People with lawns of up to about 800 m² want them kept short without doing the work. A brand that sells online needs a robotic lawn mower for them: battery-driven, kept in by a buried signal wire, and charged in a dock. It comes by parcel, perhaps after half a year in a warehouse, and the owner starts it without a technician. Posting a mower back is costly, so worn or broken parts must be easy to buy and to change with hand tools.

It works unattended near children, pets and trees. It must notice a touch from any side and being picked up, have a stop control that anyone finds, and report its position over the mobile network if stolen. It stands out in the rain and is hosed down. The price is in the middle of the market.

The maker moulds plastics and assembles. Its presses mould one colour at a time, and housings are closed by hand with screwdrivers.

The dock exists. Its nozzle is 38 mm wide and 15 mm high, centred 154 mm above the ground, give or take 5 mm. It gives 29 V and 1.3 A through its two flanks.

| Need | Target or limit |
|---|---|
| Yearly number | 30,000 |
| Coverage | 800 m² passed over twice in 24 h |
| Slope | 30% |
| Cutting width | at least 200 mm |
| Cutting height | 41 mm of travel by hand, lowest cut 25 mm or less, steps of 2 mm or less |
| Running time | 2.5 h at a mean 38 W, 24 V battery |
| Blades at rest | within 2 s of stop, lift or loss of power |
| Lift noticed | before the body has risen 10 mm |
| Storage | 6 months, then starts in the dock |
| Protection | IP45 |
| Length, width, height | 700 x 550 x 300 mm |
| Mass | 12.5 kg |
| Safety | IEC 60335-2-107 |

**Design reasoning**

## What the lawn asks for

I plan for 11 kg, or 108 N. On a 30% slope the weight pulls back with 31 N, and rolling in grass takes about 15% of the load, 15.5 N. The wheels must push with 46.5 N.

A 221 mm cut at 0.35 m/s passes over 278 m² an hour. Shocks count as three times the static load.

## Layout

| Choice | Taken | Weighed against it |
|---|---|---|
| Steering | two driven rear wheels, two front casters | a steered axle needs a steering drive and a differential, and can't turn on the spot |
| Cutting | disc with three pivoting razor blades | a rigid 200 x 40 x 2 mm steel bar holds about 15 J at 2,500 rpm; one 2.5 g blade holds 0.7 J and folds back |
| Touch and lift | whole shell floats on four sprung posts | a front bumper misses the sides and needs separate lift sensing |
| Height | 45 mm lead, under one turn | a 5 mm lead takes eight turns, so a dial can't show the height |

The cutter sits between axle and casters. A caster sweeps a circle of about 155 mm as it swivels, and its centre is 195.6 mm from the disc's. That leaves 195.6 − 110.5 − 77.5 = 7.6 mm, so the disc can hardly grow. The blade tips stay about 140 mm inside the shell's sides, which is meant to protect feet, as a foot test must show, but leaves an uncut strip along walls.

## Climbing and carrying

The wheels are 216 mm across their lugs. The slope needs 46.5 N x 0.108 m = 5.0 N m, or 2.5 N m a wheel. Each 71:1 gearmotor gives 3 N m rated and 6 peak. Twenty lugs, 9.5 mm high, grip the turf.

Each wheel overhangs its outer bearing by 30 mm. With the whole mower on one wheel, tripled, 324 N x 30 mm = 9.7 N m, which puts 57 MPa in the 12 mm shaft. The gearbox's support is only 10.5 mm further in, so the 6901 bearing takes 324 x 40.5 / 10.5 = 1,250 N, against a static rating of about 1,400 N. That is a narrow margin, and the gearbox's support takes 324 x 30 / 10.5 = 926 N. Its maker must confirm that load, or the two supports must move apart.

One bent 8 mm stainless rod is both swivel and axle of a caster. Half the weight, tripled, is 162 N. The weakest section is at the cross pin's hole: 162 N x 28 mm over 32.6 mm³ gives 139 MPa, before the hole's own stress peak. 304 yields at about 205 MPa; fatigue at the hole must still be worked out.

## Cutting and setting the height

The motor drives the disc directly. The disc leans 4 degrees nose down, so its rear blades pass 15 mm above the cut grass. Blades are the common 35 x 18 mm size, each on one screw.

The dial turns a three-start thread that lifts motor and disc on two 8 mm rods. The 41 mm takes 328 degrees, and 34 notches a turn give steps of 1.3 mm. So steep a thread, about 18 degrees, would run down by itself; a spring in the notches holds it. One rod runs in a reamed bore and the other in a slot, so their spacing may vary.

## A shell that feels

Each post ends in a ball that snaps into a rubber socket. A coil spring under the ball bends by up to 12 degrees, which lets the shell move 8.5 mm. A magnet in the shell moves over a Hall sensor in the sealed chassis, so no cable runs to the shell.

When the shell is lifted, a plunger in each post rises 8 mm and takes an aluminium plate away from a coil below. Its spring holds 3 N at rest and 5.3 N at the stop. The nose hangs about 10 N on each front post, so the plungers run their full stroke.

STOP and START are two ends of one rocker outside the seal. Two magnets act through the wall, and either channel stops the drives.

## Keeping water out

The chassis halves close on a 4 mm foam cord, squeezed to 2.8 mm by 13 screws that stand outside it. The caster swivels and the charging port are outside the seal too. The height carrier must slide through the floor; greased felt wipes it there.

## Pieces, materials and processes

At 30,000 a year moulds pay for themselves. One colour a shot makes the green cover, red STOP key and pale hubcaps separate pieces.

| Pieces | Material | Process and what it asks |
|---|---|---|
| Shell, cover, trim, rear panel, chassis halves, hatch, dial, keys | ASA, for sun | injection moulded; drafted, main walls 2 to 4.2 mm |
| Disc, motor carrier and flanges, ball studs, post caps | PA6-GF30 | injection moulded; crush ribs grip the flanges' bearings |
| Drive wheels | PP-GF30 | injection moulded; lugs taper from mid-tread |
| Height screw, plungers | acetal | injection moulded; slides form the screw's thread, the mould's halves the plungers' |
| Height nut, caster halves | PA6 | injection moulded |
| Sockets, bellows, nose stop | EPDM | pressed; sockets and bellows must stretch off their cores |
| Hatch seal, felt | foam, wool felt | die-cut flat |
| Charging contacts, detent springs | phosphor bronze, 301 stainless | stamped and formed |
| Wheel hubs | steel | sintered; one straight section |
| Disc hub | A380 | die-cast, then tapped |
| Blades | 420 stainless | blanked, hardened, ground |
| Caster rods | 304 stainless | bent from bar |

Motors, battery, bearings, shaft seals, O-rings, magnets, aerial and standard screws are bought.

## Power and cables

The 24 V, 4 Ah pack has six pairs of cells in series. The charger gives it 1.1 A, works without the controller and wakes a flat pack. A removable key cuts off everything else. That includes the modem, so a thief who pulls the key can't be traced: the radio board must be fed ahead of the key and report without the controller, which is dead by then, and its standby current worked out against the six months' storage.

The boards lie in both chassis halves. Leads to the upper half have loops, so it can be plugged in while held 200 mm up. The cutter's cable has a loop for its 41 mm of travel.

## Building and repairing it

1. Casters, gearmotors, boards and cutter unit go into the lower chassis.
2. The upper chassis gets its contacts, boards and keys, is plugged in and screwed down.
3. Dial, posts, battery, hatch, felt, disc, wheels and safety key follow from outside.
4. The finished shell is pressed onto the four balls, and two straps, not in the model yet, are to be hooked in from below.

The owner reaches a blade through one screw and the battery through four. The shell pulls off, and will need its straps unhooked first. Only then can a drive wheel come off, by its hubcap and one nut. A caster wheel comes off by three screws and a push-on washer, which is spoilt, so a new one must come with the spare.

## Check against the brief

The model that follows still lacks the grip flap, comb with its narrower cut, straps, larger cells and modem feed asked for here; all five hold up its release.

| Target | Verdict |
|---|---|
| 30,000 a year | suits the processes; not costed, so the mid-market price stays open until pieces, moulds and assembly are priced |
| 800 m² twice a day | met on paper: 2.3 h mowing and about 4 h charging give some 2,400 m², three times the lawn; with the larger cells and the comb's narrower cut, 2.8 h and about 5 h give some 2,200 m²; overlap to be tested |
| 30% slope | torque met, 2.5 of 3 N m; grip on wet grass to be tested |
| Width 200 mm | met, 221, and still met at the 204 that the comb leaves |
| Height | met: 20 to 61 mm, steps of 1.3 |
| 2.5 h at 38 W | missed: the label's 96 Wh would give 2.5 h, but six pairs of cells in series, at 3.6 V and 4 Ah a pair, hold 86 Wh, or 2.3 h; a mean of 34 W would meet it, but the need is 38, so the pack must get pairs of 5 Ah: 6 x 3.6 V x 5 Ah = 108 Wh, or 2.8 h, for about an hour's more charging. Above 100 Wh, mower and spare packs travel as dangerous goods, so box, label and carrier must suit |
| Blades stop in 2 s | estimated 1.4 s; a relay at rest shorts the motor, also without power; to be tested |
| Lift within 10 mm | lifted by the shell, the stroke is 8 mm; trip point to be tested. A lift by the chassis grip moves no plunger and is left to the tilt sensor, also to be tested. That will come too late: 10 mm over the 410 mm from casters to grip is only 1.4 degrees, so the grip needs a flap that stops the blades as a hand takes hold |
| Storage | 40 µA x 4,380 h = 0.18 Ah of 4 Ah, still without the modem's standby current; the cells' own loss to be tested |
| IP45 | to be tested; the felt is the weakest place |
| Size | met, 630 x 500 x 262 mm |
| Dock's nozzle | fits as drawn: the port is 26 mm high for 15 + 2 x 5 = 25 mm. That leaves 0.5 mm above and below, so the tolerances of port, wheels and casters must be added up |
| Touch and stop control | the STOP key is red, 71 x 39 mm, and on top; the force and travel at which a touch trips the sensor must be worked out for every side, then tested |
| Signal wire | coils on the front board sense it; their range is to be tested |
| Mass | estimated at 11 kg; to be weighed |
| IEC 60335-2-107 | to be tested; the skirt ahead of the wheels is 49 to 58 mm up, above the blades at low cuts. A child's hand fits under it, so a comb on the chassis must ring the disc, with the cut narrowed to 204 mm to leave it 195.6 − 102 − 77.5 = 16.1 mm at the casters; its depth, gaps and drag are to be tested, and it costs ground clearance. On the hem it would dig in at the foot of a 30% slope, where the nose, 163 mm ahead of the casters, needs 0.3 x 163 = 49 mm |

Three more points stay open:

- **Front lift coils.** The front board reaches under only about half of each front plate, so those signals are weaker. The board must reach further forward unless tests show that they trip in time.
- **Bumps at full speed.** The chassis, about 8.3 kg, carries 0.5 J. The posts give about 5 N/mm and store 0.18 J in 8.5 mm; braking and the rubber nose stop must take the rest, and their shares are still to be calculated.
- **Lifting by the shell.** This hangs about 20 N on each socket. The grip at the rear of the chassis is the proper handle, and the sockets' hold is to be tested. If they let go, the chassis falls on someone's feet, so two straps, each good for 3 x 81 = 243 N, must tie it to the shell, slack enough for its 8 mm of lift and 8.5 mm of bump; they have to be unhooked before the shell comes off.

design.py (build123d, millimetres) builds the pieces and their assembly, and ends with product, the parts list, where each made piece names the folder of its shop programs. Its other words: bodies: what moves as one, the first standing still; joins: how the copies of a body hold; joints: a tree, each at 0 in the pose drawn; holds_by: the pair that keeps a setting, or hand, or load; stops: copies that meet at the end of a range; loops: pins that close a linkage; couples: gears, screws, belts and cables; rolls: how it runs on the floor; springs: their two ends; cables: drawn only; order: each copy with the way it comes from, and how far; show: about six seconds of the product at work; along: threaded on before the wire is fixed; flexes: a piece that bends as the hinge; bends: pressed aside as the other moves; yearly: how many are made in a year; spec: the ratings, loads, sizes and flows of such a product; drives: what moves each axis; unit: two parts of one bought reducer or screw. Part 1 of 4:

FILE: design.py
import functools
import math
from bisect import bisect
from itertools import accumulate

from build123d import *

# The nose points to -y, +x is the mower's left, and the drive axle lies over y = 0.

# ---- Shell: its character lines, as control points (x, y, z) of the left half, from the nose round to the tail.
# Each row is one station; _ lies on the straight between its neighbours, o on the curve through them.
_, o = "straight", "curved"
FLANK = [  # belt, arch crease, arch crown, foot of the arch, top of the side panel, foot and top of the bumper, edge of the cover
    [(0, -458, 90), _, _, _, (0, -456, 111), (0, -452, 114), (0, -440, 162), (0, -435, 169)],
    [(53, -455, 90), _, _, _, (53, -453, 111), (52, -449, 114), (50, -437, 162), (49, -432, 169)],
    [(108, -443, 90), _, _, _, (107, -441, 112), (106, -437, 115), (103, -426, 163), (101, -421, 170)],
    [(160, -425, 90), _, _, _, (159, -423, 114), (158, -419, 118), (154, -410, 165), (152, -406, 172)],
    [(203, -404, 90), _, _, _, (202, -402, 116), (200, -399, 121), (195, -393, 167), (192, -390, 174)],
    [(231, -378, 90), _, _, _, (228, -376, 119), (224, -375, 126), (219, -371, 169), (216, -368, 176)],
    [(241, -346, 89), (240.5, -346, 96), _, (237, -346, 103), (235, -344, 129), (229, -353, 139), (227, -343, 171), (224, -340, 178)],
    [(245, -313, 88), (244.5, -313, 95), _, (238.5, -313, 103), (233, -316, 164), (230, -321, 169), (228, -314, 174), (225, -310, 180)],
    [(248, -270, 88), (247.5, -270, 96), _, (240, -270, 104), (234, -272, 169), _, _, (227, -268, 183)],
    [(249, -215, 87), (248.5, -215, 98), _, (241, -215, 106), (233, -215, 173), _, _, (226, -215, 186)],
    [(249, -165, 86), (248.5, -162, 100), _, (240, -167, 109), (232, -168, 177), _, _, (225, -168, 190)],
    [(249, -128, 85), (248, -132, 102), _, (240, -142, 112), (232, -143, 179), _, _, (224, -138, 192)],
    [(249, -105, 85), (247, -123, 128), _, (238, -134, 133), (232, -131, 180), _, _, (224, -119, 194)],
    [(249, -82, 85), (242, -108, 168), _, (233, -120, 173), (230, -116, 185), _, _, (223, -106, 196)],
    [(249, -55, 85), (236, -83, 197), (228, -88, 202), (219, -90, 208), _, _, _, _],
    [(249, -22, 88), (233, -49, 217), (215, -53, 227), (196, -52, 232), _, _, _, _],
    [(248, 10, 103), (231, -8, 227), (212, -9, 238), (186, -7, 245), o, o, o, (165, 1, 249)],
    [(246, 45, 123), (231, 35, 222), (211, 40, 234), (186, 42, 242), o, o, o, (160, 46, 246)],
    [(243, 80, 145), (233, 72, 204), (211, 80, 215), (186, 81, 224), o, o, o, (155, 80, 236)],
    [(240, 106, 150), (236, 103, 170), (212, 111, 179), (188, 111, 193), o, o, o, (152, 107, 215)],
    [(238, 124, 130), (234, 119, 146), (205, 125, 157), (178, 126, 173), o, o, o, (143, 124, 199)],
    [(190, 137, 135), (185, 133, 152), (165, 135, 166), (146, 135, 180), o, o, o, (120, 131, 200)],
    [(120, 153, 150), (118, 150, 165), (108, 147, 177), (97, 144, 188), o, o, o, (83, 137, 204)],
    [(57, 159, 158), (56, 156, 172), (52, 152, 182), (47, 147, 193), o, o, o, (41, 139, 209)],
    [(0, 160, 158), (0, 157, 173), (0, 153, 183), (0, 148, 193), o, o, o, (0, 140, 209)]]
CROWN = [  # lip, foot and crest of the scoop, dome, foot of the ridge, ledge, foot and top of the plateau, top and bottom of the opening
    [(0, -431, 186), (0, -422, 196), (0, -410, 205), (0, -386, 221), (0, -361, 234), (0, -355, 241), (0, -340, 245), (0, -335, 249), (0, -284, 254), (0, -270, 236)],
    [(48, -428, 186), (47, -419, 196), (45, -407, 205), (42, -384, 221), (38, -359, 234), (36, -353, 241), (31, -339, 245), (30, -334, 249), (24, -284, 254), (20, -270, 236)],
    [(99, -417, 187), (96, -408, 197), (92, -397, 206), (85, -376, 222), (76, -353, 235), (73, -347, 242), (62, -336, 245), (60, -331, 249), (48, -282, 254), (41, -268, 236)],
    [(149, -402, 189), (144, -394, 199), (137, -383, 208), (125, -365, 224), (110, -343, 237), (106, -338, 243), (91, -329, 246), (88, -325, 250), (69, -280, 254), (60, -266, 236)],
    [(189, -386, 190), (183, -378, 200), (173, -367, 210), (157, -351, 225), (138, -331, 239), (133, -327, 244), (115, -320, 247), (110, -316, 250), (85, -275, 254), (76, -262, 237)],
    [(213, -365, 192), (207, -359, 201), (197, -349, 211), (178, -333, 227), (157, -313, 241), (150, -310, 246), (130, -303, 248), (124, -300, 251), (96, -263, 254), (87, -253, 238)],
    [(221, -339, 194), (216, -336, 202), (209, -330, 210), (186, -310, 228), (162, -288, 243), (154, -287, 248), (134, -279, 250), (128, -278, 253), (100, -246, 255), (92, -240, 239)],
    [(222, -309, 196), (218, -306, 202), (214, -303, 209), (189, -283, 229), (160, -260, 245), (152, -259, 250), (133, -253, 252), (127, -252, 254), (101, -228, 256), (94, -224, 240)],
    [(224, -268, 199), (207, -258, 212), (202, -262, 223), (183, -243, 237), (154, -222, 249), (147, -221, 254), (126, -218, 256), (120, -217, 258), (101, -205, 258), (94, -203, 241)],
    [(223, -215, 202), (186, -205, 229), (180, -210, 240), (164, -198, 246), (146, -185, 252), _, _, (118, -182, 260), (101, -176, 260), (94, -175, 241)],
    [(222, -168, 205), (181, -162, 236), (175, -162, 245), (158, -157, 250), (141, -152, 254), _, _, (118, -150, 262), (101, -146, 262), (94, -146, 241)],
    [(221, -136, 207), (180, -133, 238), (174, -132, 246), (156, -129, 251), (139, -126, 255), _, _, (117, -126, 262), (101, -124, 262), (94, -126, 241)],
    [(220, -116, 207), (180, -110, 239), (173, -109, 247), (155, -106, 251), (137, -104, 255), _, _, (115, -104, 262), (95, -103, 262), (87, -106, 240)],
    [(215, -100, 208), (180, -88, 239), (173, -86, 247), (154, -83, 251), (135, -80, 255), _, _, (113, -80, 262), (90, -82, 262), (80, -85, 238)],
    [_, (179, -64, 239), (172, -61, 246), (155, -56, 251), (131, -50, 255), _, _, (111, -50, 262), (89, -52, 262), (79, -53, 237)],
    [_, _, (168, -33, 247), (150, -24, 252), (124, -15, 255), _, _, (108, -15, 261), (87, -16, 261), (77, -17, 236)],
    [o, o, o, (139, 12, 252), (118, 20, 254), _, _, (103, 20, 260), (84, 18, 260), (74, 16, 235)],
    [o, o, o, (129, 50, 250), (109, 51, 251), _, _, (96, 50, 259), (81, 46, 259), (72, 43, 235)],
    [o, o, o, (121, 80, 244), (101, 78, 246), _, _, (90, 75, 257), (78, 68, 257), (70, 63, 235)],
    [o, o, o, (112, 101, 235), (97, 98, 239), _, _, (87, 93, 255), (75, 85, 256), (67, 78, 235)],
    [o, o, o, (106, 115, 224), (92, 112, 231), _, _, (81, 105, 254), (70, 96, 255), (63, 89, 235)],
    [o, o, o, (93, 123, 221), (82, 122, 230), _, _, (70, 111, 253), (60, 101, 254), (55, 95, 235)],
    [o, o, o, (67, 129, 222), (60, 125, 231), _, _, (52, 113, 253), (44, 103, 254), (40, 97, 235)],
    [o, o, o, (33, 131, 223), (30, 126, 232), _, _, (26, 114, 253), (22, 104, 254), (20, 98, 235)],
    [o, o, o, (0, 131, 223), (0, 126, 232), _, _, (0, 114, 253), (0, 104, 254), (0, 98, 235)]]
SKIN_SOFT = [0.15, 1.6, 20, 4, 1.2, 1, 4, 3, 8, 4, 2.5, 20, 0.8, 1.2, 0.8, 1, 2.2]  # how far each line is blended: length x angle
SKIN_COVED, SKIN_COVE = (2, 16, 17), 1.5  # the sharpest lines, at the arch and round the plateau, are rounded inside too, over so much to each side
SKIN_FOOT, SKIN_DRAFT, SKIN_PANELS = 36, 1.5, (0, 5, 13, 24)  # the stations at which nose, side and tail meet
SHELL_WALL, COVER_WALL, DECK_TOP, DECK_UNDER, SEAM = 4.2, 2.8, 3.1, 6.1, 0.5  # walls
HEM = [(-520, 60), (-320, 55), (-130, 49), (-27, 49, 70), (78, 147, 30), (100, 169, 30), (170, 199)]  # the shell's lower edge, seen from the side: y, z, radius
COVER_EDGE = ((-435, 169), (-106, 194))  # the cover's lower edge, seen from the side
COVER_LAND = -434  # the flat at which its gate is trimmed
COVER_OUT = [(262, -470), (262, -150), (215, -97, 20), (203, -14, 200), (178, 42, 150), (130, 101, 60), (91, 111)]  # seen from above
RIDGE_SIDE = [(101, 82, 100), (120, 10, 400), (135, -68, 400), (143, -177, 6), (151, -194, 10), (155, -248, 3)]
TRIM_OUT = [(161.5, -256, 3), (162, -322, 52), (69, -352, 1.5), (63, -381, 16), (0, -387, 300)]
TRIM_SEAM = [(130, -216, 20), (118, -179, 3), (60, -160)]
TRIM_LINE = [(70, -205), (117, -212, 3), (141, -265, 20), (139, -318, 40), (70, -341, 150), (0, -347, 300)]  # the groove round the trim's plateau
LINE_W, LINE_DEEP = 1.2, 0.6
SLOT = [(88, 171), (72, 119, 26)]  # the charging slot at y = SLOT_Y: x, z, radius
SLOT_Y, SLOT_FLARE, SLOT_RISE, NOSE_CENTRE, NOSE_R, NOSE_LEAN = -460, 0.45, 0.1, -62, (114, 390), 14
FLUTES = [(144.5, 80, -378), (126, 73, -389)]  # in the bumper: height and x of the inner end, y of the outer end
FLUTE_W, FLUTE_DEEP, FLUTE_RISE = 2.4, 0.9, 2.2
COVER_SCREWS = [(105, -388), (192, -310), (196, -170), (160, 10)]
TRIM_SCREWS = [(40, -318), (128, -240)]
NOSE_STOP_AT, NOSE_STOP_D, NOSE_STOP_H = (0, -410, 183), 20, 14
MAGNET_AT, MAGNET_D, MAGNET_H, MAGNET_CORE = (0, -305, 209.5), 12, 5, 35.7
PANEL = [(151, 112), (147, 146, 22), (80, 157, 300), (0, 161, 500)]  # the rear panel, seen from above
PANEL_LEVELS = [(68, 0), (86, 0), (128, -6), (142, -6), (205, -13)]  # z, and how far it stands out there
PANEL_SHIELD, PANEL_BUMP = [(130, 205), (121, 152, 22)], [(80, 129, 8), (84, 50)]
PANEL_FLUTES, PANEL_FLUTE_X, PANEL_WALL, PANEL_EAR = (93, 101, 109), 72, 3, (156, 113, 171)
PANEL_LABEL, LABEL_DEEP = [(90, 184, 2), (81, 163, 6)], 0.5  # the field for the warning label: x, z, radius
PANEL_TAB, PANEL_STOP = (55, 138, 178), (50, 150, 72)  # two more screws under the tail, and the rib that meets the grip at the end of a bump: x, y, z

# ---- Screws in plastic: size, length, pilot hole, clear hole, boss
SCREW, SCREW_SMALL, SCREW_LONG = (4.2, 12, 3.35, 4.6, 9), (2.9, 9.5, 2.3, 3.2, 6.4), (4.2, 16, 3.35, 4.6, 9)
PIN_DRAFT = 0.6
COVE, COVE_WIDE, COVE_SMALL, COVE_FINE = 1.8, 2.5, 1.2, 1  # the radii of inside corners: between walls, in open creases, between thinner walls, at ribs, shallow steps and narrow corners
GATE_LAND = 0.7  # the depth of a flat that keeps a gate's stub off the wall beside it
SHUT_OFF = 3.5  # the lean of edges at which a mould's halves shut on each other

# ---- Posts that carry the shell
POSTS = [(95, -335, 156), (122, 56, 164)]
BALL_Z, BALL_D, LIFT, POST_BEND_Z, BUMP = 74, 11, 8, 32.5, 8.5
WELL_D, WELL_DEEP, CAP_EARS, CAP_T, PLATE_D, PLATE_Z = 28, 23, 27, 3, 22, (-21.6, -20.6)
STEM_D, LIFT_SPRING, BEND_SPRING = 14, (19, 1, -16, 8), (17, 2.5, 17, 48)  # springs: outside, wire, from, to
SPIGOT_D, SPIGOT_L, SPIGOT_PITCH = 13.2, 11, 2.8  # crest of the round thread, whose root is the spring's bore: it stands 0.6 between four coils at each end
BEND_TURNS = (BEND_SPRING[3] - BEND_SPRING[2] - BEND_SPRING[1]) / SPIGOT_PITCH
BREATHER = (3, 1.5)  # two grooves under the bellows' cuff let its air in and out: width, depth
BELLOWS_D, BELLOWS_FOLDS, COLLAR_D = 49, 7, 34
BARB_D, BARB_FLATS = 38, 32.6  # the collar's barb holds the cuff down when the shell lifts; two flats leave room for the screwdriver
BARB_Z = (9.3, 9.9, 10.4, 14.5)  # its root, the two edges of its crest, and the top of its lead-in
SOCKET_D, SOCKET_NECK, SOCKET_MOUTH, SOCKET_GROOVE = 30, 22, 8.2, (-9, -6.5)

# ---- Chassis
WALL, JOINT_Z, RIM_Z, FLANGE_T, EAR_Z = 3.5, 146, 138, 3.5, 153.5
FLANGE = [(0, -400, 500), (92, -398, 25), (125, -352, 40), (126, -302, 25), (152, -266, 40), (152, 118, 55), (0, 136, 500)]  # the joint of the halves, from above
CORD_D, CORD_IN = 4, 5  # the sealing cord, and how far inside the flange's edge it lies
CASE_SCREWS = [(52, -404), (152, -252), (156, -157), (156, -55), (156, 45), (100, 128), (0, 140)]
FLOOR_REAR, FLOOR_FRONT, STEP_RUN, HORN_Y = 66, 88, 22, -345
STEP = [(220, -154), (0, -40, 200)]  # where the floor steps down behind the disc
# The port takes the dock's nozzle, 38 x 15, level at the contacts' height and 5 higher or lower; it lies outside the seal
PORT, PORT_Z, PORT_WALL, CONTACT_AT = (36, -352), (141, 167), (3.3, 6.7), (28, 154)  # half width, back; floor, lintel; the upper half's wall, from the port's edge; the contacts' screws: x, z
SEAL_LINE = [(0, PORT[1]), (*PORT, 2), (PORT[0], -399.2, 11)] + FLANGE[1:]
RECESS_X, APRON, APRON_Z = 44, [(19, -385), (32, -388.5), (44, -388.5)], 122  # the recess under the port's floor, and the wall that hangs before it
RECESS_RIBS, RECESS_BOSSES, RECESS_Z = (-9, -3, 3, 9), [(32, -378), (32, -356)], 128
CONTACT_PATH, CONTACT_W, CONTACT_T = [(6, 0), (-7, 0), (-7, -14), (-12, -31), (-5, -43)], 12, 0.5
CONTACT_SINK, CONTACT_INSERT, CONTACT_PROUD, TERMINAL_T = 8, 4, 0.2, 0.8  # the countersink of the O-ring; the insert's length, and how far it stands out of the wall
INSERT_D = 5.6  # the hole for an M4 heat-set insert
FLOOR_RIBS, FLOOR_FORKS, LID_FORKS = (-201, -140), (-106, 108), (110, 195)  # forks at the ribs' y grip the cables: x, z
GUIDE_CONE = (148, -290, 164.5)  # on the upper flange, behind each caster
GRIP, GRIP_RIBS = (55, 102, 134, 128), (-44, -22, 0, 22, 44)  # half width, front, back, top
TAG = (-206, -173, 116, 166)  # the plates for the warranty seal: y, y, z, z
HATCH, HATCH_SCREWS, HATCH_Z, HATCH_POCKET = (74, -58, 60), [(66, -50), (66, 52)], 71.5, (16, 21, 25)
HATCH_SEAL, HATCH_SEAL_T = (0.3, 5.5), 3  # its edges, from the bay's
BAY, BAY_TOP = [(0, -52), (34, -52, 5), (40, -33, 6), (58, -33, 4), (58, 45, 4), (0, 45)], 123  # with a pocket in front for the battery's plug and lead
BATTERY, BATTERY_Y, BAY_WINDOW = (112, 74, 40), 6, (26, 16)  # the main board's socket hangs through the window
BATTERY_Z, BATTERY_PAD = 81, (90, 24, 3)  # the battery lies on the hatch's ribs, under a pad of foam
KEY_CORNER, KEY_AT, KEY_SCREWS, KEY_D, KEY_TURN = (76, 58), (104, 86, 96), 21.5, 34, 45
KEY_FLANGE, KEY_WASHER = (-7, -4.5), (23.5, 32, 3)  # the foam washer presses the key's lugs on the holder
REED_AT = (-7, 0, 14.5)  # off the magnet's axis, where the field runs along the reed
DECK = [(-420, 172), (-300, 196, 300), (-190, 210, 600), (-40, 218, 900), (128, 216, 42), (133, 130), (-420, 130)]  # the upper chassis from the side
POST_POCKETS = [[(62, -430), (62, -296, 26), (128, -296, 10), (170, -270), (170, -430)], [(170, -12), (130, 16, 20), (87, 18, 24), (87, 92, 26), (125, 122), (170, 122)]]
CONSOLE = [(0, -248), (46, -247, 30), (76, -226, 22), (77, -122, 40), (46, -62, 50), (42, 52, 5), (0, 52)]
CONSOLE_TOP = [(-275, 232), (-222, 244, 150), (-150, 251, 500), (-85, 254, 300), (70, 254), (70, 180), (-275, 180)]
CONSOLE_FLARE = [(195, 23.6), (219, 5.2), (222, 3.8), (228, 2), (236, 1), (262, 0)]  # z, and how much wider it is there
CONSOLE_ROOM = [(193, 20.5), (209, 7.5), (218, 0), (262, -5)]  # the same of its inside
CONSOLE_SEAMS = (-156, -120)
SCOOP, SCOOP_TOP, SCOOP_Z = [(51, -290), (52, -182, 14), (30, -148, 12), (0, -148)], [(69, -290), (68, -140, 16), (30, -80, 14), (0, -80)], 224
OVERLAY, OVERLAY_T, LAMPS, LAMP_Y, LAMP_D = [(37, -60, 3), (32, -7, 3)], 0.5, (-24, -8, 8, 24), -49, 4
PIPE_D, PIPE_L = 3, 30  # the light pipes
KEY_POCKET, KEY_PIVOT, KEY_SWING = (37, -4, 232), (40, 247), 18  # half width, front, floor; y, z
KEY_EAR = 5.1  # half the width of the ears that take the pins, at their foot
STOP_CAP = (35.5, 47, 86, 261)  # half width, front, back, top
STOP_SCREWS, STOP_MAGNETS, MAGNET_LIP = [(20, 68), (-20, 68)], [(18, 13.6, 233), (-18, 13.6, 233)], 0.6  # south poles down, each behind a staked lip
KEY_STOPS = (22, 76, 225.55)  # the ribs on which the pressed STOP key lands
SENSOR_DOME, VENT_AT = (15, -322, -288, 206), (-95, -60, 218)

# ---- Wheels; their sizes run along the axle, from the middle of the mower
AXLE_Z, TYRE_R, WHEEL_IN, WHEEL_OUT, LUGS, SPOKES = 108, 98.5, 175, 207, 10, 5
HUBCAP_R, HUBCAP_Z, HUBCAP_WALL, HUBCAP_TURN, CATCH_Z = 92.5, 211, 2, 0, 188
HUBCAP_KEYS = (2.4, 3)  # five of the wheel's ribs stand in notches of the hubcap's rim: width, depth
MOTOR_D, MOTOR_FROM, GEARBOX_FROM, PAD_X, GEAR_RATIO = 42, 70, 114, 156, 71
MOTOR_GLAND = (8, 10, 6)  # the cable's elbow on the motor's end face, which passes the chassis' bore with it: width, length, height
MOTOR_SCREWS, GEARBOX_PCD, SHAFT_D, SHAFT_FLAT, HUB_AF, HUB = (22, 24), 36, 12, 4.5, 24, (176, 191)
CASTER_AT, CASTER_R, CASTER_W, TRAIL, ROD_D, ROD_SIDE, ROD_BEND = (150, -323), 49, 56, 28, 8, 40, 12
ROD_KNEE, ROD_TOP, ROD_END, WAIST_D, BOSS_Z = 106, 165, 19, 160, (119, 160)
SEAT_PLAY, SEAT_RIBS, SEAT_CRUSH = 0.1, 8, 0.2  # a bearing's seat is wider by its play, and its ribs are crushed by so much a side
CROSS_PIN = (2, 12)  # through the rod, it carries the lower swivel bearing
CASTER_BEARINGS, SWIVEL_BEARINGS, CASTER_SCREW_R, DOME_D, DOME_Z = (-25, 7), (121, 153), 30, 44, (150, 185)

# ---- Cutter, drawn at a cutting height of CUT; z of disc, hub and motor from the blades' plane
CUTTER_Y, CUT, CUT_RANGE, TILT, CUT_R = -201, 40, (20, 61), 4, 110.5
DISC_R, PIVOT_R, DISC_SCREW_R, DISC_TOP = 101.5, 86, 11, 14.5
BLADE, BLADE_EYE, BLADE_HOLE, BLADE_BEVEL = (35, 18, 0.6), 10.9, 6.3, 20  # the common 35 x 18 robot mower blade
INSERT_Z, INSERT_HEAD = (0.9, 8.9), (7.1, 0.8)  # the blade screws' inserts reach through the disc's bosses, and their heads (across, thick) lie on top
INSERT_MOUTH = (4.1, 1.5)  # the counterbore at their tip, which takes the run-out of the screw's thread: across, deep
BLADE_SCREW_HEAD = [(0, 3.7), (3.6, 3.7), (5, 2.6), (5, 1.2), (3, 1.2), (3, 0)]
CUTTER_D, CUTTER_Z, CUTTER_PCD = 52, (27, 77), 34
CUTTER_LEAD, CUTTER_LEAD_D, NOTCH_Z = (0, 30, 74), 6, 148  # where the motor's cable leaves its gland, and the floor of the carrier's notch that grips it
CARRIER_D, CARRIER_Z, GUIDE_X, GUIDE_D, GUIDE_Z, EAR_FOOT = 70, (65, 168), 46, 8, (99, 209), 140
GUIDE_BORE = (7.6, 8.1)  # of the ear that guides: as moulded, and reamed
FELT, FELT_T, FELT_SCREW_R, NUT_SCREW_R, NUT_H = (64, 83, 91, 96), 7, 47, 39.5, 18  # the felt's bore, its pocket (across, from, to) and its free thickness
LEAD, STARTS, THREAD_R, THREAD_Z, CLICKS, CLICK_Z = 45, 3, (21, 23.5), (151, 207), 34, 211
SPINDLE_D, DIAL_D, DIAL_Z, DIAL_SEAT, DIAL_RIBS = 16, 60, (227, 255), 232, 48
DIAL_RING = (17.94, 19.2, 6)
DETENT_PATH, DETENT_W, DETENT_T, DETENT_SCREWS, DETENT_R = [(-34, 0), (-5, 0), (0, -5), (3.8, -1.2)], 14, 0.7, (-21, -29), 29
DETENT_BEND, NOTCH_D, NOTCH_DEEP = 3, 7.8, 0.6

# ---- Boards: half sizes, place of the underside, screw holes, plugs
BOARD_T = 1.6
MAIN_BOARD = dict(size=(68, 87), arms=(128, 18), at=(0, -23, 131), holes=[(30, -20), (-30, -20), (50, 55), (-50, 55), (58, -77), (-58, -77), (100, 78), (-100, 78)],
                  plugs=dict(left=(62, 23), right=(-62, 23), cutter=(0, -80), battery=(0, -19.5), charge=(-61, -62), front=(-28, 82), bump=(48, 82), keypad=(0, 82), radio=(26, 82), key=(60, -8)))
FRONT_BOARD = dict(size=(108, 13), at=(0, -323, 123.3), holes=[(46, 0), (-46, 0)], plugs=dict(main=(-20, 6)))
KEYPAD_BOARD = dict(size=(34, 42), at=(0, -22, 220), holes=[(27, -8), (-27, -8)], plugs=dict(main=(10, -8)))
RADIO_BOARD = dict(size=(32, 36), at=(98, -70, 197), holes=[(26, 30), (-26, 30), (26, -30), (-26, -30)], plugs=dict(main=(0, -30), LTE=(-10.25, 30), GNSS=(11, 30)))
BUMP_BOARD = dict(size=(12.5, 15.5), at=(0, -305, 193), holes=[(0, 10.5), (0, -10.5)], plugs=dict(main=(8, 0)))
AERIAL, AERIAL_AT = (96, 21, 0.4), (-190, 176)  # on the left wall of the upper chassis: y, z
PLUG_H, POWER_PLUG_H, BATTERY_PLUG_H = 7, 17, (23, 13)  # off their boards; the battery plug's back, and the crimps inside it


# ---------------------------------------------------------------- shared ways of drawing
def filled(row):
    """A station with its left-out points put in."""
    known = [k for k, p in enumerate(row) if not isinstance(p, str)]
    out = []
    for k, p in enumerate(row):
        if k in known:
            out.append(Vector(p))
            continue
        n = bisect(known, k)
        near = known[n - 1:n + 1] if p == _ else known[n - 2:n + 1] if k - known[n - 2] > known[n + 1] - k else known[n - 1:n + 2]
        if p == o:
            run = dict(zip(near, accumulate([0] + [math.dist(row[a], row[b]) for a, b in zip(near, near[1:])])))
            a, b = known[n - 1], known[n]
            at = run[a] + (run[b] - run[a]) * (k - a) / (b - a)
        else:
            run, at = dict(zip(near, near)), k
        out.append(sum((Vector(row[a]) * math.prod((at - run[b]) / (run[a] - run[b]) for b in near if b != a) for a in near), Vector()))
    return out


def run_on(half):
    """The stations of the left half, run on past the middle plane at both ends."""
    twin = [[Vector(-p.X, p.Y, p.Z) for p in row] for row in half]
    return twin[2:0:-1] + half + twin[-2:-4:-1]


def blended(net, soft, depth):
    """The lines of a net, moved inward by depth, each crease opened into a blend, or only eased where it is blunt and hidden: a list of bands, each a list of lines."""
    rows, hidden = [], depth > 1
    for before, row, after in zip(net, net[1:], net[2:]):
        rises = [b - a for a, b in zip(row, row[1:])]
        sides = [[(b - a).cross(rise).normalized() for rise in pair] for a, b, pair in zip(before, after, zip(rises[:1] + rises, rises + rises[-1:]))]
        moved = [p - (m + n) * (depth / (1 + m.dot(n))) for p, (m, n) in zip(row, sides)]
        blends = [moved[:1]]
        for j, size in enumerate(soft, 1):
            turn, p, coved = math.radians(sides[j][0].get_angle(sides[j][1])) + 1e-3, moved[j], hidden and j in SKIN_COVED
            a, b = (p + (moved[i] - p) * min(0.4, SKIN_COVE / (moved[i] - p).length if coved else size / turn / (row[i] - row[j]).length) for i in (j - 1, j + 1))
            blends.append([p + (a + b - p * 2) * 0.15] if hidden and not coved else [a * (1 - t) ** 2 + p * 2 * t * (1 - t) + b * t * t for t in (0, 1 / 3, 2 / 3, 1)])
        rows.append(blends + [moved[-1:]])
    lines = [list(zip(*blend)) for blend in zip(*rows)]
    return [band for low, high in zip(lines, lines[1:]) for band in ([low[-1], high[0]], high)][:-1]


def curve(line):
    """The smooth curve of a line's control points, from the middle plane at the nose to that at the tail: an edge for each of nose, side and tail."""
    edges = []
    for p in (line[first:last + 3] for first, last in zip(SKIN_PANELS, SKIN_PANELS[1:])):
        poles = [(p[0] + p[1] * 4 + p[2]) / 6, (p[1] * 2 + p[2]) / 3, *p[2:-2], (p[-2] * 2 + p[-3]) / 3, (p[-1] + p[-2] * 4 + p[-3]) / 6]
        edges.append(Edge.make_bspline(poles, [0, 0, 0, *range(len(p) - 2), *[len(p) - 3] * 3], 3))
    return Wire(edges)


def lofted(bands):
    return [face for band in bands if len(band) > 1 for face in Shell.make_loft([curve(line) for line in band], ruled=len(band) == 2).faces()]


def walled(outer, inner):
    """The wall between two lofted surfaces, closed at its rims and on the middle plane."""
    faces = lofted(outer + inner + [[outer[0][0], inner[0][0]], [outer[-1][-1], inner[-1][-1]]])
    return Solid(Shell(faces + [Face(wire) for wire in Wire.combine([e for f in faces for e in f.edges() if on_middle(e)], 1e-4)]))


def on_middle(shape):
    return all(abs(v.X) < 1e-4 for v in shape.vertices()) and abs(shape.center().X) < 1e-3


def whole(half):
    """A left half and its mirror image as one solid."""
    faces = Compound([f for f in half.faces() if not on_middle(f)])
    return Solid(Shell(faces.faces() + flipped(faces).faces()))


def corners(points, grow=0.0, mirrored=False):
    """The corners (x, y, radius) of an outline, anticlockwise and grown all round; mirrored about x = 0 if asked. Gives each one's place, radius, and ways in and out."""
    points = list(points) + [(-p[0], *p[1:]) for p in points[::-1] if p[0] and mirrored]
    if sum(a[0] * b[1] - b[0] * a[1] for a, b in zip(points, points[1:] + points[:1])) < 0:
        points.reverse()
    for a, p, b in zip(points[-1:] + points, points, points[1:] + points[:1]):
        u, v = (Vector(p[:2]) - Vector(a[:2])).normalized(), (Vector(b[:2]) - Vector(p[:2])).normalized()
        turn = math.atan2(u.cross(v).Z, u.dot(v))
        corner = Vector(p[:2]) + Vector(u.Y + v.Y, -u.X - v.X) * (grow / (1 + u.dot(v)))
        yield corner, max(p[2] + math.copysign(1, turn) * grow, 0.3) if len(p) > 2 and abs(turn) > 1e-4 else 0, u, v


def outline(points, grow=0.0, mirrored=False):
    """A face with rounded corners."""
    arcs = []
    for corner, radius, u, v in corners(points, grow, mirrored):
        reach = radius * math.tan(abs(math.atan2(u.cross(v).Z, u.dot(v))) / 2)
        arcs.append((corner - u * reach, corner + v * reach, u))
    edges = []
    for (start, end, way), following in zip(arcs, arcs[1:] + arcs[:1]):
        if (end - start).length > 1e-6:
            edges.append(Edge.make_tangent_arc(start, way, end))
        edges.append(Edge.make_line(end, following[0]))
    return Face(Wire(edges))


def prism(face, z0, z1, plane=Plane.XY):
    return Solid.extrude(plane.offset(z0) * face, plane.z_dir * (z1 - z0))


def across(points, half=300.0, grow=0.0):
    """A side view (y, z, radius) run across the product."""
    return prism(outline(points, grow), -half, half, Plane.YZ)


def tapered(points, levels, mirrored=False, plane=Plane.XY):
    """A drafted body: the outline at each level (z, grown by), joined by straight walls."""
    return Solid.make_loft([plane.offset(z) * outline(points, grow, mirrored).outer_wire() for z, grow in levels], ruled=True)


def half_section(points):
    """A half section (radius, z, corner radius) to revolve about z."""
    return Plane.XZ * outline(points)


def turned(points, at=(0, 0, 0)):
    return Pos(*at) * Solid.revolve(half_section(points), 360, Axis.Z)


def peg(x, y, z0, z1, d, draft=1.0):
    """A boss or core pin, d across at z0, which narrows toward z1."""
    return turned([(0, z0), (d / 2, z0), (d / 2 - abs(z1 - z0) * math.tan(math.radians(draft)), z1), (0, z1)], (x, y, 0))


def footed(x, y, z0, z1, d, draft=1.0, cove=COVE_SMALL):
    """A boss that stands on a wall's face at z0, where it is d across, with a rounded foot."""
    way, r = math.copysign(1, z1 - z0), d / 2
    root, face, out = z0 - way, z0 - way * 0.02, r + cove + 0.2
    return turned([(0, root), (out, root), (out, face), (r, face, cove), (r - abs(z1 - z0) * math.tan(math.radians(draft)), z1), (0, z1)], (x, y, 0))


def block(x0, x1, y0, y1, z0, z1, draft=0.0, r=0):
    """A block with its sizes at z0, which narrows toward z1."""
    points = [(x, y, r) if r else (x, y) for x, y in ((x0, y0), (x1, y0), (x1, y1), (x0, y1))]
    return tapered(points, [(z0, 0), (z1, -abs(z1 - z0) * math.tan(math.radians(draft)))])


def rib(a, b, z0, z1, thick, draft=0.5):
    """A rib from a to b, thick at z0."""
    way = Vector(b) - Vector(a)
    return Pos(*a) * Rot(0, 0, math.degrees(math.atan2(way.Y, way.X))) * block(0, way.length, -thick / 2, thick / 2, z0, z1, draft)


def both(points):
    """Places on the left, and their twins on the right."""
    return [(side * p[0], *p[1:]) for p in points for side in ((1, -1) if p[0] else (1,))]


def round_about(count, radius, start=0.0):
    return [(radius * math.cos(a := math.radians(start + 360 * k / count)), radius * math.sin(a)) for k in range(count)]


def flipped(solid):
    return solid.mirror(Plane.YZ)


def clip(solid, *others):
    """What a solid shares with all the others."""
    for other in others:
        solid = Compound((solid & other).solids())
    return solid


def creases(solid, way, least=30):
    """The edges of a solid at which its faces turn by so many degrees or more: outside corners (1), or inside ones (-1)."""
    sides = {}
    for face in solid.faces():
        for edge in face.edges():
            sides.setdefault(edge, []).append((edge % 0.5, face.normal_at(edge @ 0.5)))
    return [edge for edge, ((along, m), *other) in sides.items() if other and way * m.cross(other[0][1]).dot(along) > math.sin(math.radians(least))]


def at_level(edges, *levels):
    return [e for e in edges if any(all(abs((e @ t).Z - z) < 0.01 for t in (0, 0.3, 1)) for z in levels)]


def eased(solid, radius, end=1):
    """A body with the rim of its top (1) or its bottom (-1) rounded."""
    return solid.fillet(radius, max(solid.faces(), key=lambda face: end * face.center().Z).edges())


def band(points, outer, inner, z0, z1, mirrored=True):
    """A closed wall that follows an outline."""
    return prism(outline(points, outer, mirrored) - outline(points, inner, mirrored), z0, z1)


def strip(path, width, thick, radius):
    """A bent strip: its middle line in x and y, its width along z."""
    def side(way):
        out = []
        for k, p in enumerate(path):
            u, v = ((Vector(path[min(i + 1, len(path) - 1)]) - Vector(path[min(i + 1, len(path) - 1) - 1])).normalized() for i in (max(k - 1, 0), k))
            at = Vector(p) + Vector(u.Y + v.Y, -u.X - v.X) * (way * thick / 2 / (1 + u.dot(v)))
            out.append((at.X, at.Y, radius + thick * (way * u.cross(v).Z > 0)) if 0 < k < len(path) - 1 else (at.X, at.Y))
        return out
    return prism(outline(side(1) + side(-1)[::-1]), -width / 2, width / 2)


def crush_ribs(d, floor, mouth, taper=0):
    """The ribs that grip a bearing of diameter d in a moulded seat; each runs out toward the mouth."""
    r, lead = d / 2, mouth + math.copysign(1.2, floor - mouth)
    sections = [Pos(0, 0, z) * outline([(r + tip, 0), (r + tip + 0.8, -0.8), (r + tip + 0.8, 0.8)]).outer_wire() for z, tip in ((floor, -SEAT_CRUSH - taper), (lead, -SEAT_CRUSH), (mouth, SEAT_PLAY + 0.1))]
    return [Rot(0, 0, 360 * (k + 0.5) / SEAT_RIBS) * Solid.make_loft(sections, ruled=True) for k in range(SEAT_RIBS)]


def board_places(board):
    return [(board["at"][0] + x, board["at"][1] + y) for x, y in board["holes"]]


# ---------------------------------------------------------------- shell
@functools.cache
def skin_bands(depth):
    half = [filled(low + high) for low, high in zip(FLANK, CROWN)]
    belt = [Vector(-half[1][0].X, half[1][0].Y, 0)] + [row[0] for row in half] + [Vector(-half[-2][0].X, half[-2][0].Y, 0)]
    for row, before, after in zip(half, belt, belt[2:]):
        out = (after - before).cross(Vector(0, 0, 1)).normalized()
        row.insert(0, Vector(row[0].X, row[0].Y, SKIN_FOOT) + out * math.tan(math.radians(SKIN_DRAFT)) * (row[0].Z - SKIN_FOOT))
    return blended(run_on(half), SKIN_SOFT, depth)


@functools.cache
def skin(top, under, first=0, last=18):
    """The left half of the shell's skin between two depths, from one of its lines to another."""
    return walled(skin_bands(top)[2 * first:2 * last - 1], skin_bands(under)[2 * first:2 * last - 1])


@functools.cache
def on_skin(x, y):
    """The point of the skin over a place on its left half, and the way it faces there."""
    point, normal = max(skin(0, SHELL_WALL).find_intersection_points(Axis((max(x, 0.05), y, 300), (0, 0, -1))), key=lambda hit: hit[0].Z)
    return Vector(x, y, point.Z), normal * math.copysign(1, normal.Z)


def hung(x, y, z, d, depth, draft=1.0):
    """A boss that hangs from the skin down to z, where it is d across; it ends depth under the skin's face."""
    point, normal = on_skin(x, y)
    return peg(x, y, z, point.Z + 25, d, -draft) - Solid.make_cylinder(80, 80, Plane(point - normal * depth, z_dir=normal))


def below_hem(grow=0.0):
    return across(HEM + [(HEM[-1][0], 0), (HEM[0][0], 0)], grow=grow)


def above_cover_edge(grow):
    (y0, z0), (y1, z1) = COVER_EDGE
    rise = (z1 - z0) / (y1 - y0)
    return across([(-500, z0 + rise * (-500 - y0)), (200, z0 + rise * (200 - y0)), (200, 300), (-500, 300)], grow=grow)


def cover_zone(grow=0.0):
    return clip(prism(outline([(0, COVER_OUT[0][1])] + COVER_OUT + RIDGE_SIDE + TRIM_OUT, grow, True), 150, 280), above_cover_edge(grow))


def trim_zone(grow=0.0):
    return prism(outline(TRIM_OUT[::-1] + [RIDGE_SIDE[-1][:2]] + TRIM_SEAM, grow, True), 150, 280)


def recess_zone(grow=0.0):
    """Where the shell's face steps down for the cover and the trim."""
    return clip(prism(outline(COVER_OUT + RIDGE_SIDE[:-1] + [RIDGE_SIDE[-1][:2]] + TRIM_SEAM, grow, True), 150, 280), above_cover_edge(grow))


def slot(grow=0.0, deep=50):
    """The charging slot, which narrows inward at its sides."""
    (x0, top), (x1, floor, radius) = SLOT
    step = deep * SLOT_FLARE
    ends = [(SLOT_Y - 10, -10 * SLOT_FLARE, 0.3), (SLOT_Y + deep, step, -1.5)]
    return Solid.make_loft([Plane.XZ.offset(-y) * outline([(x0 - s, top + up), (x1 - s * 0.75, floor + (y - SLOT_Y) * SLOT_RISE, radius - s * 0.3)], grow, True).outer_wire() for y, s, up in ends], ruled=True)


@functools.cache
def boss_foot(x, y):
    """The height at which a boss of the cover or trim stands in its well of the shell."""
    return round(on_skin(abs(x), y)[0].Z) - 21


def shell_wells():
    """The wells in the left half of the shell's deck: x, y, floor, width, hole."""
    return [(x, y, boss_foot(x, y), 11.5, SCREW[3]) for x, y in COVER_SCREWS + TRIM_SCREWS] + [(x, y, z + BALL_Z + SOCKET_GROOVE[1], SOCKET_D - 1, SOCKET_NECK) for x, y, z in POSTS]


def make_shell():
    (nose_z, nose_r), lean = NOSE_R, math.tan(math.radians(NOSE_LEAN))
    left = block(0, 300, -500, 300, 0, 300)
    with BuildPart() as half:
        add(skin(0, SHELL_WALL))
        add([below_hem(), recess_zone(SEAM / 2)], mode=Mode.SUBTRACT)
        for z, inner, end in FLUTES:
            flute = Pos(inner, 0, z) * Rot(0, -FLUTE_RISE, 0) * block(0, 180, SLOT_Y, end, -FLUTE_W / 2, FLUTE_W / 2) - skin(FLUTE_DEEP, 5, 5, 8)
            add(min(flute.solids(), key=lambda s: s.center().Y - s.center().X), mode=Mode.SUBTRACT)
        opening = prism(outline([(108, -120), (108, -292, 30), (0, -296)], mirrored=True), 200, 290)
        add(clip(skin(DECK_TOP, DECK_UNDER, 2, 17), recess_zone(SHELL_WALL) - opening))  # the deck under cover and trim
        bumper = turned([(nose_r - 19, 110), (nose_r - 1.8, 110), (nose_r - 1.8, nose_z), (nose_r - 1.8 - 46 * lean, nose_z + 46), (nose_r - 18.5, nose_z + 53), (nose_r - 20, nose_z + 53)], (0, NOSE_CENTRE, 0))
        add(clip(slot(SHELL_WALL), bumper, left))
        add(slot(deep=42), mode=Mode.SUBTRACT)
        for x, y, z in (PANEL_EAR, PANEL_TAB):
            add(hung(x, y, z + PANEL_WALL, SCREW[4] - 0.5, 1.8, 0.5))
            add(hung(x, y, z, SCREW[2], 3, -PIN_DRAFT), mode=Mode.SUBTRACT)
        wells = Compound([peg(x, y, z - 2.5, 280, d + 5.2, -1) for x, y, z, d, hole in shell_wells()]) - skin(1.5, (DECK_TOP + SHELL_WALL) / 2, 4, 17)
        add([well for well in wells.solids() if well.vertices().sort_by(Axis.Z)[-1].Z < 270])
        add([peg(x, y, z, on_skin(x, y)[0].Z + 8, d, -1) + peg(x, y, z - 5, z + 1, hole, 0) for x, y, z, d, hole in shell_wells()], mode=Mode.SUBTRACT)
    with BuildPart() as shell:
        add(whole(half.part))
        x, y, z = NOSE_STOP_AT
        pocket = turned([(0, -1), (MAGNET_D / 2 + 0.13, -1), (MAGNET_D / 2 + 0.07, MAGNET_H), (5.2, MAGNET_H), (4.85, MAGNET_CORE), (0, MAGNET_CORE)], MAGNET_AT)
        add([hung(x, y, z, SCREW[4], 4) - peg(x, y, z - 1, z + 11, SCREW[2], PIN_DRAFT), hung(*MAGNET_AT, MAGNET_D + 4, 4) - pocket])
    return shell.part


def screw_bosses(places):
    return [hung(x, y, z := boss_foot(x, y), SCREW[4] - 0.5, COVER_WALL / 2, 0.5) - peg(x, y, z - 1, z + 16, SCREW[2], PIN_DRAFT) for x, y in places]


def make_cover():
    with BuildPart() as half:
        add(clip(skin(0, COVER_WALL, 2, 15), cover_zone(-SEAM / 2) - block(-60, 60, COVER_LAND - 10, COVER_LAND, 150, 200)))
        add(screw_bosses(COVER_SCREWS))
    with BuildPart() as cover:
        add(whole(half.part))
    return cover.part


def make_trim():
    with BuildPart() as half:
        add(clip(skin(0, COVER_WALL, 10, 18), trim_zone(-SEAM / 2)))
        line = prism(outline(TRIM_LINE, LINE_W / 2, True), 200, 280) - prism(outline(TRIM_LINE, -LINE_W / 2, True), 190, 290)
        add(line - skin(LINE_DEEP, 4, 10, 18), mode=Mode.SUBTRACT)
        add(screw_bosses(TRIM_SCREWS))
    with BuildPart() as trim:
        add(whole(half.part))
    return trim.part


def panel_body(inset):
    """The rear panel's bulk, inset under its face. Inset by the wall it is the room inside, whose corners are rounded."""
    rings = [Pos(0, out, z) * outline([(PANEL[0][0] + 1, 60)] + PANEL[1:], -inset, True).outer_wire() for z, out in PANEL_LEVELS]
    body, room = Solid.make_loft(rings, ruled=True), inset == PANEL_WALL
    shield = [(135, 11.5), (205, -19)] if room else [(135, 6), (156, 3), (205, -19)]
    for shape, faces in ((PANEL_SHIELD, shield), (PANEL_BUMP, [(60, 8.5), (86, 9), (135, 1.5)])):
        crown = Solid.make_loft([Pos(0, out, z) * outline([(160, 60), (160, 141), (80, 157, 300), (0, 161, 500)], -inset, True).outer_wire() for z, out in faces], ruled=True)
        boss = clip(crown, tapered(shape, [(-129, 17.4 - inset * 1.2), (-172, -7 - inset * 1.2)], True, Plane.XZ)).solid()
        rim = [e for e in creases(boss, 1, 35) if e.center().Y > 130 and faces[0][0] + 1 < e.center().Z < faces[-1][0] - 1]
        body += boss.fillet(COVE_WIDE, rim) if room else boss
    return body

def panel_zone():
    """The rear panel's edges, seen from the side."""
    front, foot = PANEL[0][1], PANEL_LEVELS[0][0] + 4
    fall = (198 - front) * math.tan(math.radians(SHUT_OFF))
    return clip(across([(front, 220), (front + 2, foot, 16), (200, foot - fall), (200, 220)]), below_hem(-SEAM))


def panel_rib(section, front, back):
    """A rib of the rear panel: its section (x, z) at the front, thicker toward the wall."""
    return tapered(section, [(-back, (back - front) * 0.009), (-front, 0)], plane=Plane.XZ)


def screw_slot(x, y, z):
    return block(x - SCREW[3] / 2, x + SCREW[3] / 2, y - 20, y + SCREW[3] / 2, z - 1, z + 4, r=2.2)


def make_rear_panel():
    with BuildPart() as panel:
        add(clip(panel_body(0), panel_zone()))
        fillet(creases(panel.part, -1), PANEL_WALL / 2)
        add(Pos(0, 0, -0.01) * panel_body(PANEL_WALL), mode=Mode.SUBTRACT)
        for level in PANEL_FLUTES:
            out = 9 - (level - 86) * 0.153 - 1
            flute = block(-PANEL_FLUTE_X, PANEL_FLUTE_X, 140, 190, level - 1.6, level + 1.6) - prism(Pos(0, out) * outline([(160, 60), (160, 141), (80, 157, 300), (0, 161, 500)], 0, True), 60, 140)
            add(flute, mode=Mode.SUBTRACT)
        add(tapered(PANEL_LABEL, [(-135, -0.6), (-165, 0.6)], True, Plane.XZ) - panel_body(LABEL_DEEP), mode=Mode.SUBTRACT)
        x, y, z = PANEL_EAR
        ear = tapered([(x - 9, z - 5), (x - 4.5, z), (x + 7, z), (x + 7, z + PANEL_WALL), (x - 9, z + PANEL_WALL)], [(6 - y, -0.07), (0.4 - y, 0), (-8 - y, -0.1)], plane=Plane.XZ) - screw_slot(x, y, z)
        x, y, z = PANEL_TAB
        tab = clip(panel_rib([(x - 18, z + 0.08), (x + 18, z + 0.08), (x + 18, z + PANEL_WALL - 0.1), (x - 18, z + PANEL_WALL - 0.1)], y - 6, y + 14), panel_body(PANEL_WALL / 2)) - screw_slot(x, y, z)
        x, y, z = PANEL_STOP
        add([ear, flipped(ear), tab, flipped(tab), clip(panel_rib([(-x, z), (x, z), (x, z + 2), (-x, z + 2)], y, y + 20), panel_body(PANEL_WALL / 2))])
        roots = [e for e in creases(panel.part, -1) for x, y, z in (PANEL_TAB, PANEL_STOP) if -1 < e.center().Z - z < 4 and e.center().Y > y + 5 and e.bounding_box().size.X > 3 and abs(e.center().X) < PANEL_FLUTE_X + 2]
        fillet(roots, COVE_FINE)
    return panel.part


def make_socket():
    """Origin: the ball's centre."""
    (low, high), r, neck = SOCKET_GROOVE, BALL_D / 2, SOCKET_NECK / 2
    with BuildPart() as socket:
        revolve(half_section([(0, 0), (SOCKET_MOUTH / 2, 0), (SOCKET_MOUTH / 2, -4), (r + 1.2, -8), (12, low - 3), (SOCKET_D / 2, low - 3), (SOCKET_D / 2, low),
                              (neck, low), (neck, high), (SOCKET_D / 2 - 1, high), (SOCKET_D / 2 - 2, high + 3), (r + 3, high + 4), (r + 2.5, r + 1.4, r), (0, r + 1.4)]), Axis.Z)
        Sphere(r, mode=Mode.SUBTRACT)
    return socket.part


def make_nose_stop():
    with BuildPart() as stop:
        r = NOSE_STOP_D / 2
        revolve(half_section([(SCREW[3] / 2, 0), (r, 0), (r - 0.6, -NOSE_STOP_H, 2), (5, -NOSE_STOP_H), (4.6, -3), (SCREW[3] / 2, -3)]), Axis.Z)
    return stop.part


# ---------------------------------------------------------------- chassis
@functools.cache
def case_screws():
    """The screws round the joint: each one's place just outside the flange, and the way in to the wall."""
    places = []
    for x, y in CASE_SCREWS:
        at = outline(FLANGE, 3.5 if x else 1.4, True).outer_wire().closest_points(Vertex(x, y, 0))[0]
        inward = (outline(FLANGE, 0, True).outer_wire().closest_points(Vertex(at))[0] - at).normalized()
        places += [(round(side * at.X, 1), round(at.Y, 1), side * inward.X, inward.Y) for side in ((1, -1) if x else (1,))]
    return places


@functools.cache
def tub(inset):
    """The bulk of the lower chassis with its flange, or inset under its face. Inset by the wall it is the room inside, whose corners are rounded."""
    top, cove = JOINT_Z + inset, COVE + inset
    body = tapered(FLANGE, [(FLOOR_REAR + inset, -9 - inset + inset / 40), (top, -7 - inset + inset / 40)], True)
    ends = [Pos(0, 0, z) * outline([(0, y0), (220, y0)] + [(x, y + dy, *r) for x, y, *r in STEP], 0, True).outer_wire()
            for z, y0, dy in ((FLOOR_REAR - 2, HORN_Y - inset, 2 + inset * 1.5), (FLOOR_FRONT + inset, HORN_Y + 2 - inset, -STEP_RUN + inset * 0.5))]
    body -= Solid.make_loft(ends, ruled=True)
    body = body.fillet(16, [e for e in body.edges() if abs(e.center().X) < 130 and -130 < e.center().Y < -50 and e.bounding_box().size.Z < 0.01 and e.center().Z < FLOOR_FRONT + 5])
    body = body.fillet(cove, creases(body, -1))
    if not inset:
        body += tapered(FLANGE, [(RIM_Z, -0.2), (JOINT_Z, 0)], True)
        body = body.fillet(COVE, creases(body, -1))
    body -= [eased(peg(x, y, 60, BOSS_Z[0] + inset, WAIST_D + 2 * inset + 3, 2), cove) for x, y in both([CASTER_AT])]
    body -= eased(block(-RECESS_X - inset, RECESS_X + inset, -430, HORN_Y + 1.2 + inset, 60, PORT_Z[0] - WALL + inset, 1, 5 + inset), cove)
    if not inset:
        body -= block(-RECESS_X, RECESS_X, -430, HORN_Y + 9, 60, FLOOR_FRONT, 1)
    body -= eased(block(KEY_CORNER[0] - inset, 190, KEY_CORNER[1] - inset, 170, 60, KEY_AT[2] + inset, 1.5, 4 + inset), cove)
    body -= eased(block(-GRIP[0] - inset, GRIP[0] + inset, GRIP[1] - inset, GRIP[2] + inset + 30 * bool(inset), 60, GRIP[3] + inset, 1, 12 + inset), cove)
    body -= [peg(0, CUTTER_Y, 80, z + inset, d + 2 * inset + 0.4) for z, d in ((FELT[2], 2 * FELT_SCREW_R + 10), (FELT[3], FELT[1]))]
    if inset == WALL:
        body = body.fillet(COVE, [e for e in creases(body, 1) if e.center().Z < JOINT_Z and (e.center().Y > HORN_Y or e.center().Z > FLOOR_REAR + 2 * WALL)])
        body = body.fillet(COVE_SMALL, [e for e in creases(body, 1) if e.center().Z < JOINT_Z])  # the horns' floors
    body -= block(-HATCH[0] - inset - 0.5, HATCH[0] + inset + 0.5, HATCH[1] - inset - 0.5, HATCH[2] + inset + 0.5, 60, HATCH_Z + inset, 1, 7 + inset)
    body -= eased(tapered(BAY, [(60, inset + 0.1), (BAY_TOP + inset, inset - 0.5)], True), cove)
    body = body.solids().sort_by(SortBy.VOLUME)[-1]
    return body.fillet(COVE, [e for e in at_level(creases(body, 1), HATCH_Z + WALL) if abs(e.center().X) < HATCH[0] - WALL]) if inset == WALL else body


def on_axle(side):
    """From a piece's z to the drive axle, outward on the left (1) or the right (-1)."""
    return Pos(0, 0, AXLE_Z) * Rot(0, 90 * side, 0)


def motor_screws():
    return [(i * MOTOR_SCREWS[0], j * MOTOR_SCREWS[1]) for i in (1, -1) for j in (1, -1)]


def key_screws():
    return [(KEY_AT[0] + x, KEY_AT[1] + y) for x, y in round_about(2, KEY_SCREWS, 135)]


def felt_screws():
    return round_about(3, FELT_SCREW_R, 90)


def port(levels):
    """The port's outline at each level (z, grown by), open to the front."""
    return tapered([(0, PORT[1]), (*PORT, 2), (PORT[0], -430)], levels, True)


def port_trough():
    """The lower chassis' part of the port."""
    return port([(PORT_Z[0], 0), (JOINT_Z + 1, (JOINT_Z + 1 - PORT_Z[0]) * math.tan(math.radians(SHUT_OFF)))])


def contact_place(side):
    """On the face of its insert in the drafted back wall of the port, its screw along y."""
    x, z = CONTACT_AT
    return Pos(side * x, PORT[1] + PORT_WALL[0] - CONTACT_PROUD - (z - JOINT_Z) * math.tan(math.radians(PIN_DRAFT)), z) * Rot(PIN_DRAFT, 0, 0) * Rot(0, 90 - 90 * side, 0)


def terminal_place(side):
    """Under a contact's nut, its barrel upward."""
    return contact_place(side) * Pos(0, CONTACT_INSERT, 0) * Rot(-90, 0, 0) * Rot(0, 0, -90 * side)


def bay_window():
    (x, y, z), (u, v), (length, width) = MAIN_BOARD["at"], MAIN_BOARD["plugs"]["battery"], BAY_WINDOW
    return block(x + u - length / 2, x + u + length / 2, y + v - width / 2, y + v + width / 2, BAY_TOP - 1, BAY_TOP + WALL + 1, 1, 3)


def floor_under(x, y):
    """The height of the tub's floor, inside."""
    return min(point.Z for point, normal in tub(WALL).find_intersection_points(Axis((x, y, 0), (0, 0, 1))))


def fork(x, y, root, z):
    """A post from root with a slot that pinches a 4 mm cable at z."""
    way = math.copysign(1, z - root)
    return block(x - 5, x + 5, y - 1.2, y + 1.2, root, z + 6 * way, 0.5) - block(x - 1.85, x + 1.85, y - 2, y + 2, z - 2 * way, z + 7 * way, -0.5)
